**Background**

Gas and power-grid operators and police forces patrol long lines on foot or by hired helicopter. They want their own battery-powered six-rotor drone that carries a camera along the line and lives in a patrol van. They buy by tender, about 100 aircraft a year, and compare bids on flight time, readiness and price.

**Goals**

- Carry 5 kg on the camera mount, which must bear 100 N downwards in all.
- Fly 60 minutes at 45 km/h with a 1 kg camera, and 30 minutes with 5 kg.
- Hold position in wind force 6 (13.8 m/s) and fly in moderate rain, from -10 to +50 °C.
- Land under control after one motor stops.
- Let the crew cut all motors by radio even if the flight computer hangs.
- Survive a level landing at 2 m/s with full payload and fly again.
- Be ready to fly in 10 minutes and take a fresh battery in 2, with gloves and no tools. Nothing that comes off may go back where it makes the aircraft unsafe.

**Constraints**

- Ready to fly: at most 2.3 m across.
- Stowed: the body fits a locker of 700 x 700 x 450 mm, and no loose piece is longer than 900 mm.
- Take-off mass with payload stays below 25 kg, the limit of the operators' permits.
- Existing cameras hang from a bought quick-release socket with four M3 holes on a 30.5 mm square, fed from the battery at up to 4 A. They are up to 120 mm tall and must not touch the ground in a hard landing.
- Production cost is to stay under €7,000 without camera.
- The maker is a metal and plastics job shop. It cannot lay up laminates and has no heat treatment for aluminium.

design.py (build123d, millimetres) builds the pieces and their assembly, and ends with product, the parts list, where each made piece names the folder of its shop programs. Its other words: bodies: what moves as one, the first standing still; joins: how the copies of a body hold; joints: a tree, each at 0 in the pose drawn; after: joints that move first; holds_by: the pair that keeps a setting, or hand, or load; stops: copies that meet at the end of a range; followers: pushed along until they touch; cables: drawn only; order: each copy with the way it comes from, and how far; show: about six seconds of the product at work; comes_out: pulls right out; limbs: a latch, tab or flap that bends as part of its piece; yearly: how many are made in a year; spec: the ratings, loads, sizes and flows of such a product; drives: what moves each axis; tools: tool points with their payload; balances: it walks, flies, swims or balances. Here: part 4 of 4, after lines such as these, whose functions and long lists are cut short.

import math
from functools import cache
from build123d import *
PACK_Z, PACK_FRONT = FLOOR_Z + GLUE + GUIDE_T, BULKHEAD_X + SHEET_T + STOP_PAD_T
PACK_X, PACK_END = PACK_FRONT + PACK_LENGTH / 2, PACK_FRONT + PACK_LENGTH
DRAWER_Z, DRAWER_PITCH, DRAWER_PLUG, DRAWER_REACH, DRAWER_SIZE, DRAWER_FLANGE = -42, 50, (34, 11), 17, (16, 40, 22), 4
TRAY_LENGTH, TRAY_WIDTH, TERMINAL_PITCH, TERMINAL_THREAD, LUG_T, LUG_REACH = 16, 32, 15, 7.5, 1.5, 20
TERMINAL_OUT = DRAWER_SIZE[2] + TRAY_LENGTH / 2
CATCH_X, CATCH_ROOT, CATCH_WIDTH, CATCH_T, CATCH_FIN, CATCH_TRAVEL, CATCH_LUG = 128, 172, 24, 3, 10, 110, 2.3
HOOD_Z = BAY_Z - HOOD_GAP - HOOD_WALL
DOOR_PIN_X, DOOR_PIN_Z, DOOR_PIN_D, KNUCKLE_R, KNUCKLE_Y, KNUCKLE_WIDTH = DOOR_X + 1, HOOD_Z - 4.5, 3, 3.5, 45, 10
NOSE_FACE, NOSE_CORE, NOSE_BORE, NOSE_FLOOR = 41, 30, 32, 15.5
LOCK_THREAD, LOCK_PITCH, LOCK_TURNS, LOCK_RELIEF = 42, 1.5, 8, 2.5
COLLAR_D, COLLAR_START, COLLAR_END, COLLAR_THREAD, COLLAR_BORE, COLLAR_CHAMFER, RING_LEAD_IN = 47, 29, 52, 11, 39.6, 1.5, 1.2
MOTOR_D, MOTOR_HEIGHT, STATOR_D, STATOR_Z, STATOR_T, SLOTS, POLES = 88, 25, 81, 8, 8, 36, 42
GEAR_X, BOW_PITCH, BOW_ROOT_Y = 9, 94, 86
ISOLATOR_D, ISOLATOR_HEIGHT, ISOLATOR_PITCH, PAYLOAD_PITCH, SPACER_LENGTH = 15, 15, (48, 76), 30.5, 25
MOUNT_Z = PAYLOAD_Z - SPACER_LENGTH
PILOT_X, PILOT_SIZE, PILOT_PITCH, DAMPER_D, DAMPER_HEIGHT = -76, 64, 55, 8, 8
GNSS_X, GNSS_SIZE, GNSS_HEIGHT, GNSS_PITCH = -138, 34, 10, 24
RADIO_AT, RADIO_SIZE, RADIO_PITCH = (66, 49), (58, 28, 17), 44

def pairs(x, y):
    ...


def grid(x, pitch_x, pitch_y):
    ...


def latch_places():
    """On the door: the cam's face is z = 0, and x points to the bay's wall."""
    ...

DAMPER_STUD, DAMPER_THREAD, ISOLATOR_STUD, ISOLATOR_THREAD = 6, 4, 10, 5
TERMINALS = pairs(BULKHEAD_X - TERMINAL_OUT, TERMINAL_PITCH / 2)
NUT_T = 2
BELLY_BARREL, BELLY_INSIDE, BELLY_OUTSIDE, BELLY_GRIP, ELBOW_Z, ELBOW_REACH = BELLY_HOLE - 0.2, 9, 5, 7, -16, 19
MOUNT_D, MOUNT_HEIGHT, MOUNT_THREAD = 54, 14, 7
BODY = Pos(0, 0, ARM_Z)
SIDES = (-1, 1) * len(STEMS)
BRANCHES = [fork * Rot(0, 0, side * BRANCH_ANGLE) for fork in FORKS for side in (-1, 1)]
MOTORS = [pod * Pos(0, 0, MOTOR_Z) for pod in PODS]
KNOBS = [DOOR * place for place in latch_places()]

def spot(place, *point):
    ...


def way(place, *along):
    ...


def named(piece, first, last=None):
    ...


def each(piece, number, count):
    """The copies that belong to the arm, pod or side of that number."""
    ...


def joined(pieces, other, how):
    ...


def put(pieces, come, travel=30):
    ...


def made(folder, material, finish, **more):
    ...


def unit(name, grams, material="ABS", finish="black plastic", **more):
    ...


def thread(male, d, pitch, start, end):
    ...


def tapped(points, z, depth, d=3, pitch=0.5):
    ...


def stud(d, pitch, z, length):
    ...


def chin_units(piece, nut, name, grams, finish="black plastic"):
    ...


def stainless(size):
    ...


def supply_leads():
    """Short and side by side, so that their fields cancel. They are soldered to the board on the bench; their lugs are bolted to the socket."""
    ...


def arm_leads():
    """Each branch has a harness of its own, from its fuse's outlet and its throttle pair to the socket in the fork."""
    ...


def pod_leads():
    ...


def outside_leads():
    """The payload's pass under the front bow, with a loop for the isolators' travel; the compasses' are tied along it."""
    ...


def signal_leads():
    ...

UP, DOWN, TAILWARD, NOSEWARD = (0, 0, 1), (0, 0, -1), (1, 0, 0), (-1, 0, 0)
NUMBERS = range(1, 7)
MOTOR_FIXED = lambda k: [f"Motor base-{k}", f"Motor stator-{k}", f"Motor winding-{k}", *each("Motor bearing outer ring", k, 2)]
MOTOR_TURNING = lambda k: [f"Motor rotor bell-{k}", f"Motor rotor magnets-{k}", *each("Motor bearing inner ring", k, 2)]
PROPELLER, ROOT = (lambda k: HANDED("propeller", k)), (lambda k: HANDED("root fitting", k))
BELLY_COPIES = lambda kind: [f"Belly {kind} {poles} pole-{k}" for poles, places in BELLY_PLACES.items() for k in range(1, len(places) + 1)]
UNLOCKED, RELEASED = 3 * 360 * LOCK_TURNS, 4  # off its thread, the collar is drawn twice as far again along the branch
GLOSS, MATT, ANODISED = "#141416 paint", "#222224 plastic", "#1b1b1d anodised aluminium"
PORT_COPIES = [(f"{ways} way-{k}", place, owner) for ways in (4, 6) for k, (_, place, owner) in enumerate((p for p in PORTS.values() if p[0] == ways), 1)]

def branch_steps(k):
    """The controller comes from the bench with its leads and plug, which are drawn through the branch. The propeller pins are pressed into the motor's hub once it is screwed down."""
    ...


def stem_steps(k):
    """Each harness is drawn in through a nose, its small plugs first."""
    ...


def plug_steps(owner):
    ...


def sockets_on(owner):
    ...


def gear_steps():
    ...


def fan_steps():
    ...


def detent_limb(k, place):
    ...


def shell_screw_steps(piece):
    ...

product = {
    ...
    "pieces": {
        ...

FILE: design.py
        "Isolator screw, thread lock": stainless("ISO7380 M4x8"),
        "Payload spacer": unit("aluminium spacer sleeve 3.2 x 6 x 25", 1.4, "aluminium 6061-T6", ANODISED),
        "Payload mount": unit("gimbal quick-release socket, 5 kg, 50 V 4 A, CAN and video", 55, "aluminium 6061-T6", ANODISED,
                              threads=tapped(grid(0, PAYLOAD_PITCH, PAYLOAD_PITCH), 0, -MOUNT_THREAD)),
        "Payload screw, thread lock": stainless("ISO7380 M3x35"),
        "Pack guide": made("pack_guide", "PA12", MATT),
        "Battery pad": made("battery_pad", "foam", "black rubber"),
        "Stop pad": made("stop_pad", "silicone", "black rubber"),
        "Battery pack": unit("lithium-ion battery 12S5P 43.2 V 30 Ah 1296 Wh, 150 A, of 12 mOhm power cells rated to 80 C, in a ribbed aluminium case, "
                             "with protection, thermistor, CAN and a soft-start main switch on its own button", 5300, "lithium ion", "#2b2b2d anodised aluminium"),
        "Battery socket": unit("floating drawer socket with M5 terminals, 2 x 150 A and 4 x 2 A, 60 V", 48, "PA6",
                               threads=tapped(pairs(0, DRAWER_PITCH / 2), 0, DRAWER_FLANGE) + [thread(False, 5, 0.8, (0, y, TERMINAL_OUT), (-TERMINAL_THREAD, y, TERMINAL_OUT)) for _, y in TERMINALS]),
        "Socket screw, nylon patch": stainless("ISO7380 M3x5"),
        "Ring lug": unit("tinned crimp ring lug, 8 AWG, M5", 4, "copper", "tin"),
        "Terminal screw, nylon patch": stainless("ISO7380 M5x8"),
        "Battery door": made("battery_door", "PA12", GLOSS),
        "Door gasket": made("door_gasket", "foam", "black rubber"),
        # The pin's ridges are not drawn
        "Door pin": unit("grooved pin ISO 8742 3 x 26", 1.4, "stainless steel 303", "#2b2b2d stainless steel"),
        "Latch knob": made("latch_knob", "aluminium 6061-T6", ANODISED),
        "Latch O-ring": {"bought": "ORING 9x2.5", "material": "rubber EPDM"},
        "Latch cam": made("latch_cam", "stainless steel 304", "stainless steel"),
        "Latch washer": stainless("ISO7089 M4"),
        "Latch screw, thread lock": stainless("ISO7380 M4x8"),
        "Standoff": {"bought": "STANDOFF M3x8", "material": "stainless steel 304"},
        "Power board": made("power_board", "FR4", "green plastic"),
        "Board screw, nylon patch": stainless("ISO7380 M3x5"),
        "Arm socket": unit("XT60PW-F board socket, 45 A", 4, "PA6", "#e0b020 plastic"),
        "Arm plug": unit("XT60-M plug, 45 A", 4, "PA6", "#e0b020 plastic"),
        "Payload socket": unit("XT30PW-F board socket, 15 A", 1.5, "PA6", "#e0b020 plastic"),
        "Payload plug": unit("XT30U-M plug, 15 A", 1.5, "PA6", "#e0b020 plastic"),
        "Controller damper": unit("rubber vibration damper 8 x 8, M3 male-female", 1.5, "silicone", "#3c9a3c rubber",
                                  threads=stud(3, 0.5, 0, -DAMPER_STUD) + tapped([(0, 0)], DAMPER_HEIGHT, -DAMPER_THREAD)),
        "Lock nut": stainless("ISO10511 M3"),
        "Flight controller": made("flight_controller", "FR4", "green plastic"),
        **{f"{kind} {ways} way": unit(f"JST GH {kind.lower()}, {ways} way, 1 A", 0.3, "PA6", "#e8e2d0 plastic") for kind in ("Socket", "Plug") for ways in (4, 6)},
        "Satellite receiver": unit("GNSS receiver with patch antenna, 5 V 0.5 W", 22, finish="#c9b99a plastic", threads=tapped(pairs(0, GNSS_PITCH / 2), 0, 5)),
        **{piece: unit(name, 45, "aluminium 6061-T6", finish, threads=tapped([(k * RADIO_PITCH / 2, 0) for k in (-1, 1)], 0, 5)) for piece, name, finish in (
            ("Command radio", "command and telemetry radio, 2.4 GHz, two antenna ports, normally open stop relay, 5 V 2 W", "#55585c anodised aluminium"),
            ("Video transmitter", "video transmitter, 5.8 GHz, two antenna ports, 5 V 4 W", "#8c2420 anodised aluminium"))},
        "Radio screw, nylon patch": stainless("ISO7380 M3x6"),
        **chin_units("Arming button", "Button nut", "sealed arming push button switch, 7 mm, 3.3 V", 3),
        **chin_units("Status lamp", "Lamp nut", "LED status lamp in a 6 mm panel holder, 3.3 V 10 mA", 2, "green plastic"),
        **chin_units("Vent plug", "Vent nut", "membrane vent plug M6", 1),
        **chin_units("Antenna", "Antenna nut", "stub antenna, 2.4 and 5.8 GHz, with SMA bulkhead socket", 6),
        "Grommet": unit("cable grommet for a 7 mm hole", 0.3, "rubber EPDM", "black rubber"),
        **{piece: part for poles, rating in ((3, "60 V 4 A"), (8, "30 V 1.5 A"), (4, "30 V 4 A")) for piece, part in (
            (f"Belly socket {poles} pole", unit(f"sealed M8 panel socket, {poles} pole, {rating}", 5, "PA6",
                                                threads=stud(BELLY_BARREL, 0.75, 0, -BELLY_OUTSIDE) + tapped([(0, 0)], -BELLY_OUTSIDE, BELLY_GRIP, 8, 1))),
            (f"Belly plug {poles} pole", unit(f"sealed angled M8 plug, {poles} pole, {rating}", 6, "PA6", threads=stud(8, 1, -BELLY_OUTSIDE, BELLY_GRIP - 1))))},
        "Belly nut": unit(f"thin panel nut, {BELLY_BARREL:g} mm", 1, "stainless steel 304", "#2b2b2d stainless steel", threads=tapped([(0, 0)], 0, NUT_T, BELLY_BARREL, 0.75)),
        "Cooling fan": unit("splash-proof fan 40 x 40 x 15, 12 V 2 W, 6 l/s, 190 Pa", 28, "PBT-GF30"),
        "Fan guard": unit("wire finger guard, 40 mm", 4, "stainless steel 304", "#2b2b2d stainless steel"),
        "Fan screw": stainless("ISO7380 M3x25"),
        "Fan nut": stainless("ISO10511 M3"),
    },
    "bodies": {
        "frame": ["Battery bay-1"],
        **{f"branch {k}": [ROOT(k), *(f"{piece}-{k}" for piece in ("Branch plug", "Plug set screw, thread lock", "Collar O-ring", "Branch", "Motor seat", "Lead bush",
                                                                   "Upper pod cover", "Lower pod cover", "Thermal pad", "Speed controller", "Motor socket", "Motor plug")),
                           *each("Branch pin", k, 2), *(c for piece in ("Pod screw", "Controller screw, nylon patch", "Motor screw, thread lock") for c in each(piece, k, 4)), *MOTOR_FIXED(k)] for k in NUMBERS},
        **{f"collar {k}": [f"Lock collar-{k}"] for k in NUMBERS},
        **{f"rotor {k}": [*MOTOR_TURNING(k), *each("Propeller pin", k, 2), PROPELLER(k), f"Hub plate-{k}", *each("Hub screw, thread lock", k, 4)] for k in NUMBERS},
        "door": ["Battery door-1", "Door gasket-1", *named("Battery pad", 1, 2), *named("Latch O-ring", 1, 2)],
        **{f"latch {k}": [f"Latch knob-{k}", f"Latch cam-{k}", f"Latch washer-{k}", f"Latch screw, thread lock-{k}"] for k in (1, 2)},
        "battery": ["Battery pack-1"],
    },
    "joins": [
        *joined(named("Clinch nut M3", 1, 10) + named("Clinch nut M4", 1, 4), "Battery bay-1", "press"),
        *joined(named("Standoff", 1, 4), "Lower deck-1", "press"),
        *joined(["Lower shell-1", "Bay hood-1", *named("Pack guide", 1, 4), *named("Stop pad", 1, 4)], "Battery bay-1", "glue"),
        *joined(["Bay hood-1", "Nose lip-1", "Left flank lip-1", "Right flank lip-1"], "Lower shell-1", "glue"),
        ["Nose panel-1", "Upper shell-1", "glue"], *joined(named("Grommet", 1, 2), "Lower shell-1", "snap"), *joined(named("Cable tie", 1, 6), "Front bow-1", "tie"),
        # The inserts are knurled and melted in
        *([f"Shell insert-{k}", piece, "press"] for k, piece in enumerate(("Nose lip-1", "Nose lip-1", "Left flank lip-1", "Right flank lip-1", "Bay hood-1", "Bay hood-1"), 1)),
        *(j for k in (1, 2, 3) for j in (*joined(each("Stem saddle", k, 2) + each("Stem cap", k, 2), f"Stem-{k}", "clamp"), [f"Fork-{k}", f"Stem-{k}", "glue"],
                                         *joined([f"Stem pin-{k}", *each("Key pin", k, 4)], f"Fork-{k}", "press"), [f"Stem bush-{k}", f"Stem-{k}", "press"])),
        *(j for k in NUMBERS for j in ([ROOT(k), f"Branch-{k}", "glue"], [f"Motor seat-{k}", f"Branch-{k}", "glue"], [f"Upper pod cover-{k}", f"Motor seat-{k}", "glue"],
                                       [f"Branch pin-{2 * k - 1}", ROOT(k), "press"], [f"Branch pin-{2 * k}", f"Motor seat-{k}", "press"],
                                       [f"Thermal pad-{k}", f"Motor seat-{k}", "glue"], [f"Lead bush-{k}", f"Motor seat-{k}", "press"],
                                       [f"Motor socket-{k}", f"Speed controller-{k}", "solder"], [f"Motor plug-{k}", f"Upper pod cover-{k}", "press"],
                                       [f"Arm socket-{k}", "Power board-1", "solder"], [f"Arm plug-{k}", f"Arm socket-{k}", "press"],
                                       *joined(each("Propeller pin", k, 2), f"Motor rotor bell-{k}", "press"))),
        *(j for bow_copy in ("Front bow-1", "Rear bow-1") for j in (*joined(named("Gear rail", 1, 2) + named("Gear cap", 1, 2), bow_copy, "clamp"), *joined(named("Skid tee", 1, 2) + named("Knee brace", 1, 2), bow_copy, "glue"))),
        *(j for k in (1, 2) for j in ([f"Skid-{k}", f"Skid tee-{k}", "glue"], *joined(each("Skid foot", k, 2), f"Skid-{k}", "press"),
                                      [f"Battery pad-{k}", "Battery door-1", "glue"], [f"Door pin-{k}", "Bay hood-1", "press"])),
        *joined(["Bay bearer-1", "Stem cap-7"], "Stem-2", "clamp"), ["Door gasket-1", "Battery door-1", "glue"],
        ["Payload socket-1", "Power board-1", "solder"], ["Payload plug-1", "Payload socket-1", "press"],
        # The signal plugs also latch
        *(j for name, _, owner in PORT_COPIES for j in ([f"Socket {name}", owner, "solder"], [f"Plug {name}", f"Socket {name}", "press"])),
    ],
    "joints": [
        # For transport the branches pull out of the forks, while the aircraft stands on its skids
        *({"name": f"plug {k}", "type": "slide", "on": "frame", "moves": f"branch {k}", "at": list(spot(b, COLLAR_START, 0, 0)), "axis": way(b, 1, 0, 0), "range": [0, 25],
           "comes_out": True, "after": {f"lock {k}": UNLOCKED}, "holds_by": [f"Lock collar-{k}", f"Fork-{(k + 1) // 2}"]} for k, b in zip(NUMBERS, BRANCHES)),
        *({"name": f"lock {k}", "type": "screw", "on": "frame", "moves": f"collar {k}", "at": list(spot(b, NOSE_FACE - 6, 0, 0)), "axis": way(b, 1, 0, 0), "pitch": LOCK_PITCH,
           "range": [0, UNLOCKED], "comes_out": True, "holds_by": [f"Collar pawl-{k}", f"Lock collar-{k}"]} for k, b in zip(NUMBERS, BRANCHES)),
        *({"name": f"rotor {k}", "type": "hinge", "on": f"branch {k}", "moves": f"rotor {k}", "at": list(spot(m, 0, 0, STATOR_Z + 2)), "axis": [0, 0, side]} for k, m, side in zip(NUMBERS, MOTORS, SIDES)),
        {"name": "door", "type": "hinge", "on": "frame", "moves": "door", "at": list(spot(BODY, DOOR_PIN_X, 0, DOOR_PIN_Z)), "axis": [0, 1, 0], "range": [0, 180],
         "after": {"latch 1": 90, "latch 2": 90}, "holds_by": ["Latch cam-1", "Battery bay-1"]},
        *({"name": f"latch {k}", "type": "hinge", "on": "door", "moves": f"latch {k}", "at": list(spot(knob, 0, 0, 6)), "axis": [1, 0, 0],
           "range": [0, 90], "holds_by": [f"Latch O-ring-{k}", f"Latch knob-{k}"]} for k, knob in enumerate(KNOBS, 1)),
        {"name": "battery", "type": "slide", "on": "frame", "moves": "battery", "at": list(spot(BODY, PACK_X, 0, PACK_Z)), "axis": [1, 0, 0], "range": [0, 260], "comes_out": True,
         "after": {"latch 1": 90, "latch 2": 90, "door": 180, "catch": RELEASED}},
    ],
    "limbs": [*(detent_limb(k, place) for k, place in enumerate(latch_places(), 1)),
              {"name": "catch", "of": "Bay hood-1", "box": [[CATCH_X - 0.5, -CATCH_WIDTH / 2 - 0.5, HOOD_Z - CATCH_FIN - 1], [CATCH_ROOT, CATCH_WIDTH / 2 + 0.5, PACK_Z]],
               "at": list(spot(BODY, CATCH_ROOT, 0, HOOD_Z + CATCH_T / 2)), "axis": [0, -1, 0], "range": [0, RELEASED]}],
    "followers": [{"joint": f"detent {k}", "between": [f"detent {k}", f"Latch cam-{k}"], "toward": -1} for k in (1, 2)],
    "stops": [*({"joint": f"plug {k}", "at": 0, "between": [ROOT(k), f"Fork-{(k + 1) // 2}"]} for k in NUMBERS),
              *({"joint": f"latch {k}", "at": at, "between": [f"Latch cam-{k}", "Battery door-1"]} for k in (1, 2) for at in (0, 90)),
              {"joint": "door", "at": 180, "between": ["Battery door-1", "Bay hood-1"]}],
    # 115 rpm/V gives 0.083 N m an ampere: 1.4 N m at 17 A, 1.8 at the controller's limit of 22 A, which the propeller draws at 3700 rpm
    "drives": [{"joint": f"rotor {k}", "by": [f"Motor stator-{k}", f"Motor rotor bell-{k}"], "rated": 1.4, "peak": 1.8, "speed": 3700 * 6} for k in NUMBERS],
    "tools": [{"on": "Payload mount-1", "at": list(spot(BODY, GEAR_X, 0, MOUNT_Z - 11)), "payload_kg": 5}],
    # Rails:
    #   43.2 V (50.4 full), 27 A in hover, 46 A with the payload, 102 A at the motors' rating, 132 A peak: the pack (150 A) and its main switch, the 150 A drawer socket,
    #     a pair of 8 AWG leads on bolted lugs, the power board's shunts and bus
    #   43.2 V, 17 A a motor, 22 A peak: a 30 A fuse, a 100 A stop transistor and an XT60 outlet for each, 16 AWG to the 35 A socket in the fork and on from its plug to the speed
    #     controller, which limits the current by its shunt and backs off when its bridge is hot; a 30 A plug to the motor. A short in one branch blows only that fuse, and five rotors fly on
    #   5 V 1 A avionics, twice: two converters, each with its own fuse and lead, joined by diodes on the flight controller; 3.3 V made there feeds sensors, log memory, buzzer, lamp
    #     and arming button. The command radio (0.7 A), the satellite receiver and each compass (0.2 A) are fed through a switch of their own that limits at that current
    #   5 V 1 A video, fused: power board to the video transmitter
    #   12 V 0.35 A, fused: power board to the two fans, which run whenever the pack is on
    #   43.2 V 4 A payload, 5 A fuse and a regulator that holds a full pack's 50.4 V to 49: XT30 outlet to the belly's socket, and on to the payload mount
    # Signals: a throttle pair from the flight controller to an optocoupler on each speed controller, so that it carries no motor current; the controller finds its rotor by the
    #   induced voltage and brakes it electrically. Serial lines to receiver and command radio, one CAN bus to pack and compasses and one to the payload, video from there to the
    #   transmitter, coax to four antennas.
    # Pairs and bundles of thin wires are drawn as one lead, and those of the bought units end on their cases
    # Stop: closing the command radio's relay sets a latch on the power board that opens all six stop transistors, whatever the flight controller does. Radio and
    #   avionics stay on, and only switching the pack off and on resets the latch. Through a resistor across the relay's contact the board
    #   watches the lead: on a break it refuses to start the motors, and in flight it reports one. A relay that sticks doesn't show, so it is tried before each flight.
    #   A lost throttle signal stops that motor.
    "cables": [*supply_leads(), *arm_leads(), *pod_leads(), *signal_leads(), *outside_leads()],
    "order": [
        {"put": ["Battery bay-1"]}, put(named("Clinch nut M3", 9, 10), DOWN, 5), put(named("Clinch nut M4", 1, 4), UP, 5),
        *({"put": named("Clinch nut M3", 1, 8)[k::2], "path": [[0, 0, -5], [0, inward, 0], [0, 0, 20]]} for k, inward in enumerate((12, -12))),
        put(named("Pack guide", 1, 2), UP, 10), put(named("Pack guide", 3, 4), DOWN, 10), put(named("Stop pad", 1, 4), TAILWARD, 5),
        put(["Battery socket-1"], NOSEWARD), put(named("Socket screw, nylon patch", 1, 2), TAILWARD),
        {"group": "lower deck", "steps": [
            {"put": ["Lower deck-1"]}, put(named("Standoff", 1, 4), DOWN, 12),
            put(named("Deck post", 1, 2) + named("Stem saddle", 1, 6) + ["Command radio-1", "Video transmitter-1"], UP),
            put(named("Post screw, thread lock", 1, 2) + named("Radio screw, nylon patch", 1, 4) + named("Frame screw, thread lock", 1, 12) + named("Key screw, thread lock", 1, 3), DOWN)]},
        put(["@lower deck"], UP), put(["Bay bearer-1"], UP), put(named("Deck screw, thread lock", 1, 8) + named("Bearer screw, thread lock", 1, 2), UP),
        {"group": "hood", "steps": [{"put": ["Bay hood-1"]}, *shell_screw_steps("Shell insert")[4:]]}, put(["@hood"], TAILWARD, 80),
        {"group": "lower shell", "steps": [
            {"put": ["Lower shell-1"]}, put(["Nose lip-1", "Left flank lip-1", "Right flank lip-1"], UP), *shell_screw_steps("Shell insert")[:4],
            put(BELLY_COPIES("socket"), UP, 7), put(named("Belly nut", 1, 4), DOWN, 10), *fan_steps(),
            put(["Arming button-1", "Status lamp-1", "Vent plug-1", *named("Antenna", 1, 2), *named("Grommet", 1, 2)], DOWN, 20),
            put(["Button nut-1", "Lamp nut-1", "Vent nut-1", *named("Antenna nut", 1, 2)], UP, 20)]},
        put(["@lower shell"], DOWN, 130),
        {"group": "gear", "steps": gear_steps()},
        {"group": "payload mount", "steps": [
            {"put": ["Payload hanger-1"]}, put(named("Antenna", 3, 4), DOWN, 20), put(named("Antenna nut", 3, 4) + named("Payload isolator", 1, 4), UP), put(named("Isolator nut", 1, 4), DOWN),
            put(["Payload plate-1"], UP), put(named("Isolator screw, thread lock", 1, 4), UP), put(named("Payload spacer", 1, 4), DOWN), put(["Payload mount-1"], DOWN),
            put(named("Payload screw, thread lock", 1, 4), UP, 40)]},

        put(named("Gear rail", 1, 2), DOWN), put(named("Rail screw, nylon patch", 1, 4), DOWN), put(["@gear"], DOWN), put(named("Gear cap", 1, 2), DOWN), put(named("Gear screw, thread lock", 1, 8), DOWN),
        put(["@payload mount"], DOWN), put(named("Hanger screw, thread lock", 1, 4), DOWN), put(BELLY_COPIES("plug"), DOWN, 10),
        {"group": "power board", "steps": [{"put": ["Power board-1"]}, put(named("Arm socket", 1, 6) + ["Payload socket-1"] + sockets_on("Power board-1"), UP)]},
        # The lugs go down first, on the board's leads
        put(named("Ring lug", 1, 2), UP), put(["@power board"], UP, 50), put(named("Board screw, nylon patch", 1, 4) + named("Terminal screw, nylon patch", 1, 2), UP),
        put(named("Arm plug", 1, 6), TAILWARD, 10), put(["Payload plug-1"], (0, -1, 0), 7),
        *plug_steps("Power board-1"),
        *(step for k in (1, 2, 3) for step in stem_steps(k)), put(named("Stem cap", 1, 7), UP), put(named("Clamp screw, thread lock", 1, 14), UP, 40),
        {"group": "upper deck", "steps": [
            {"put": ["Upper deck-1"]}, put(["Satellite receiver-1", *named("Controller damper", 1, 4)], UP), put(named("Radio screw, nylon patch", 5, 6) + named("Lock nut", 1, 4), DOWN)]},
        put(["@upper deck"], UP), put(named("Frame screw, thread lock", 13, 24) + named("Post screw, thread lock", 3, 4), UP),
        {"group": "flight controller", "steps": [{"put": ["Flight controller-1"]}, put(sockets_on("Flight controller-1"), UP)]},
        put(["@flight controller"], UP), put(named("Board screw, nylon patch", 5, 8), UP), *plug_steps("Flight controller-1"),
        *(step for k in NUMBERS for step in branch_steps(k)),
        {"group": "upper shell", "steps": [{"put": ["Upper shell-1"]}, put(["Nose panel-1"], DOWN, 60)]},
        put(["@upper shell"], UP, 60), *shell_screw_steps("Sealing washer"), *shell_screw_steps("Shell screw, nylon patch"),
        put([PROPELLER(k) for k in NUMBERS], UP), put(named("Hub plate", 1, 6), UP), put(named("Hub screw, thread lock", 1, 24), UP),
        # The pack goes in last, switched off
        put(["Battery pack-1"], TAILWARD, 260),
        {"group": "door", "steps": [
            {"put": ["Battery door-1"]}, put(["Door gasket-1", *named("Battery pad", 1, 2)], NOSEWARD), put(named("Latch O-ring", 1, 2), TAILWARD), put(named("Latch knob", 1, 2), TAILWARD),
            put(named("Latch cam", 1, 2), NOSEWARD), put(named("Latch washer", 1, 2), NOSEWARD), put(named("Latch screw, thread lock", 1, 2), NOSEWARD)]},
        put(["@door"], TAILWARD), put(["Door pin-1"], (0, -1, 0)), put(["Door pin-2"], (0, 1, 0)),
    ],
    "show": [
        {"move": {"latch 1": 90, "latch 2": 90}, "seconds": 0.3}, {"move": {"door": 180}, "seconds": 0.5}, {"move": {"battery": 105}, "seconds": 0.5},
        {"move": {"battery": 0}, "seconds": 0.5}, {"move": {"door": 0}, "seconds": 0.5}, {"move": {"latch 1": 0, "latch 2": 0}, "seconds": 0.3},
        {"move": {f"rotor {k}": 360 for k in NUMBERS}, "seconds": 1, "steady": True},
        {"move": {f"rotor {k}": 2520 for k in NUMBERS}, "seconds": 2.5, "steady": True},
    ],
    "spec": {"grams": 11700, "volts": 43.2, "watts": 1150, "run_hours": 1, "celsius": [-10, 50], "use": "outdoor", "rpm": 2350,
             "loads": [{"on": "Payload mount-1", "newtons": 100, "way": [0, 0, -1]}]},
}
